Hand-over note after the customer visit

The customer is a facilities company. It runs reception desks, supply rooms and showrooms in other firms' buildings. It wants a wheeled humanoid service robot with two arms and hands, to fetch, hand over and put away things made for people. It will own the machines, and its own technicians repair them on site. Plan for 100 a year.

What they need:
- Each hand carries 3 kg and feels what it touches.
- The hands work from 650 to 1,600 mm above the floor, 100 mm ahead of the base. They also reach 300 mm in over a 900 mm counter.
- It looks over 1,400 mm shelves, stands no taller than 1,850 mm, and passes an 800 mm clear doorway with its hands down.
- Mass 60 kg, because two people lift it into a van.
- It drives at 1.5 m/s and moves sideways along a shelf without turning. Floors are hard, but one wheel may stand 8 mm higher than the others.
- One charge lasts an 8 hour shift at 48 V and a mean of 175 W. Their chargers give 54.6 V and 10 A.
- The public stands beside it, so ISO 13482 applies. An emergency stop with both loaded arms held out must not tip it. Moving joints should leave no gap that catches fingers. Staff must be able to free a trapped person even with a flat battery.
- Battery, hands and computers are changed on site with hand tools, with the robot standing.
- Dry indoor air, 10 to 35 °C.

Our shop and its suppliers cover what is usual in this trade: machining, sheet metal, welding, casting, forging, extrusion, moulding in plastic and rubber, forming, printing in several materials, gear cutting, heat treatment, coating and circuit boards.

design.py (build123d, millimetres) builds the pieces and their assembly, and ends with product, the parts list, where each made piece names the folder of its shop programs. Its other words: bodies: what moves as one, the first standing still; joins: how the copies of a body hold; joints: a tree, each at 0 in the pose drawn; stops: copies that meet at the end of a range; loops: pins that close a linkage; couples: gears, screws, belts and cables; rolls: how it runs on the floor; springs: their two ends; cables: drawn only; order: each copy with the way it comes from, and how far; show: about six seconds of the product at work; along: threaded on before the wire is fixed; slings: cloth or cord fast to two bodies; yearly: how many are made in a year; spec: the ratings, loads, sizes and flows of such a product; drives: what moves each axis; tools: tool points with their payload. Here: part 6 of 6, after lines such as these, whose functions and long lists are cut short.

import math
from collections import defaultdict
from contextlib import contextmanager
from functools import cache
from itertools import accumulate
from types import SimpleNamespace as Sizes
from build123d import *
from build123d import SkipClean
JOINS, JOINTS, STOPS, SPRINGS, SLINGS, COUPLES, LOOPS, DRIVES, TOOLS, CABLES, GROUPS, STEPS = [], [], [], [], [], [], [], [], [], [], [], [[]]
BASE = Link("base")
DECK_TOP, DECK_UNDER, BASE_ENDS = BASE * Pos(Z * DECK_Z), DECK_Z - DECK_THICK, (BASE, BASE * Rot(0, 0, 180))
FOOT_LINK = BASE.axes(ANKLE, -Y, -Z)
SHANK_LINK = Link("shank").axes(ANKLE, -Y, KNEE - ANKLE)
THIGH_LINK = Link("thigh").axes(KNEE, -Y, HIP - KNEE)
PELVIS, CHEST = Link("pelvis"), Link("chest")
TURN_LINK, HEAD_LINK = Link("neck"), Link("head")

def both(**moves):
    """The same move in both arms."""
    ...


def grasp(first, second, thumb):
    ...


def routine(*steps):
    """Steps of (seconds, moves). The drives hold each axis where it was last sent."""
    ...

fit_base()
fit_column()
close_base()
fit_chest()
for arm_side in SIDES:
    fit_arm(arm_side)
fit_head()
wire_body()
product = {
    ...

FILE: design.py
    # Battery rail, 48 V, 60 A: pack (40 Ah, with its own fuse) to power board, 2 x 6 mm2. The charge socket feeds the pack's protection board;
    #   the charger's plug bridges its pilot contacts, which go to the safety controller: the wheels have no torque, and their brakes are shut, while it is in.
    # Drive rail, 48 V, through two contactors in series and their precharge circuit. It feeds every motor:
    #   wheels, 20 A fuse, 15 A: the wheel drive (two hub motors with their brakes and encoders), and through it the two steering actuators;
    #   column, 40 A fuse, 2 x AWG 12: from servo drive to servo drive (ankle, knee, hip, swing; 8 A each at peak torque and full speed; XT60 in and out) to the hub board;
    #   each arm, 20 A fuse on the hub board, 2 x AWG 16: five servo drives (XT30 in and out) and the hand's converter, 16 A for moments;
    #   wrist, 5 A fuse in that converter, 2 x AWG 20: two actuators, 2.5 A; neck, 5 A fuse: two actuators, 2.5 A.
    #   The motion computer plans so that column, arms and neck draw 35 A at most together. Each servo drive feeds its own motor and brake by a lead each,
    #   and reads both encoder rings; its amps are the peak in a motor phase.
    #   The shunt regulator hangs on the drives' side of the contactors by both poles, behind a 10 A fuse; braking returns 260 W (4.6 A) at most.
    # Hand rail, 24 V, 200 W, from the converter in each forearm, 2 x AWG 20 on three contacts a pole, 8 A fuse: the hand board feeds six knuckle servos (0.83 A at peak torque) and five finger servos (0.44 A),
    #   7.2 A in all, with their own drivers, and makes 3.3 V for twelve tactile modules. Each finger (1.3 A) has a 2 A fuse and the thumb (2.1 A) one of 3 A; their plugs bear 3 A a contact, their supply cores are AWG 26.
#   The hand's cable, with its bus pair, runs unbroken from the converter through the wrist's cross and the tilt actuator's hollow shaft to the hand board.
    # Stop circuit, 24 V, 2 A fuse: the safety controller feeds and reads the two scanners, which see 145 degrees ahead and astern, and reads both contacts of the stop button, the bumper's 8k2 loop,
    #   the charge pilot and the wheel drive's safe encoder outputs. It works both contactors' coils and watches their mirror contacts.
    #   It switches the scanners' fields with the speed (1.6 m at 1.8 m/s, of which the stop takes 1.25; 0.15 m at 0.3 m/s), and stops a base that runs faster than its free field allows.
    #   Sideways and turning on the spot, where no field lies, the limit is 0.3 m/s.
    #   At a stop two wired lines (STOP1, STOP2) fall at once, past the computers, at every servo drive and actuator of column, arms and neck and at the hand converters' enable inputs:
    #   each halts on its own ramp, shuts its brake and has no torque after 0.2 s; the fingers' worms hold. The wheel drive's safe stop input ramps the base down at 1.3 m/s2;
    #   after 1.5 s both contactors open, so that all 46 drives are dead. Only the reset button closes them again.
    #   If the supply fails, the parking brakes alone (2 x 4 N m) slow the robot at 1.4 m/s2, less than tips it with its load held forward.
    # Release line, 48 V, 1.3 A, from the release buffer, which the base rail keeps charged, through the hold-to-run button at the tail: with the drive rail dead or the pack flat it lifts the brakes
    #   of column, arms and neck and runs the fingers open. The servo drives keep their windings shorted meanwhile, so that a limb is moved by hand and the column sinks at 4 degrees a second at most.
#   It feeds and enables each hand's converter by that unit's release input; finger servos that wake without an order to hold run open slowly.
    # Base rail, 48 V, 5 A fuse, through the power button: converter, release buffer and both light strips; the power board makes 5 V, 0.5 A, for the base's range sensors and inertial unit.
    # Logic rail, 24 V, 100 W of the converter's 150: stop circuit, and behind a 5 A fuse up the column (AWG 18) to the hub board: graphics computer (4 A fuse), motion computer and fan (2 A fuse).
    # Buses: seven of CAN FD (base, column, neck, each arm, each hand) run through the hub board to the motion computer. Each has 120 ohm there and at its last node.
    # Pictures and sound go straight to the graphics computer, whose ports also feed these units: depth, fisheye and belly camera by a coax each (GMSL2), the lidar by one pair (100BASE-T1),
    #   speaker, microphone, head lamp and head inertial unit by USB. Ethernet joins the two computers.
#   Orders and service data go by Wi-Fi: a coax leads from the graphics computer's card to the antenna, and is plugged in as the collar is lowered.
    # The limbs' cables are bundles of thin-walled ETFE cores in a braid: 6 mm holds 2 x AWG 12, AWG 18, two pairs and the stop and release cores, 4 mm holds 2 x AWG 16, two pairs and the same three.
    #   At a board a bundle parts into its supply, bus and stop plugs. Its contacts are threaded through shafts and grommets, and then go into the plugs' housings,
    #   which are drawn on the servo drives and nowhere else
    "cables": CABLES,
    # The battery is charged in place. To change it on the standing robot, the hood slides up the column, the door in the skirt comes off,
    # four screws come out of the floor plate, and the pack slides out to the left.
    # For this the hood's eight leads and the door's one are made 250 mm longer than drawn, and looped under rubber ties.
    "order": GROUPS + STEPS[0],
    "show": routine(
        (1.2, {"roll": 300, "neck turn": -35}),
        (1.6, {"ankle": -22, "knee": 45, "hip": -5, "neck turn": 0, "neck nod": 22} | both(shoulder_pitch=-45, shoulder_roll=14, elbow=35, arm_twist=-10, wrist_tilt=-15)),
        (1, both(shoulder_roll=0, wrist_flex=15) | grasp(50, 55, 45)),
        (1.6, {"ankle": 0, "knee": 0, "hip": 0, "swing": 10, "neck turn": 30, "neck nod": 0} | both(shoulder_pitch=-70, elbow=60, forearm_turn=70, wrist_flex=0)),
        (1.2, {"swing": 0, "right steering": 40, "left steering": 40, "neck turn": 0} | both(elbow=15, wrist_tilt=10) | grasp(0, 0, 0))),
    "spec": {"size": [None, None, 1640], "grams": 60000, "volts": 48, "watts": 175, "run_hours": 8},
}
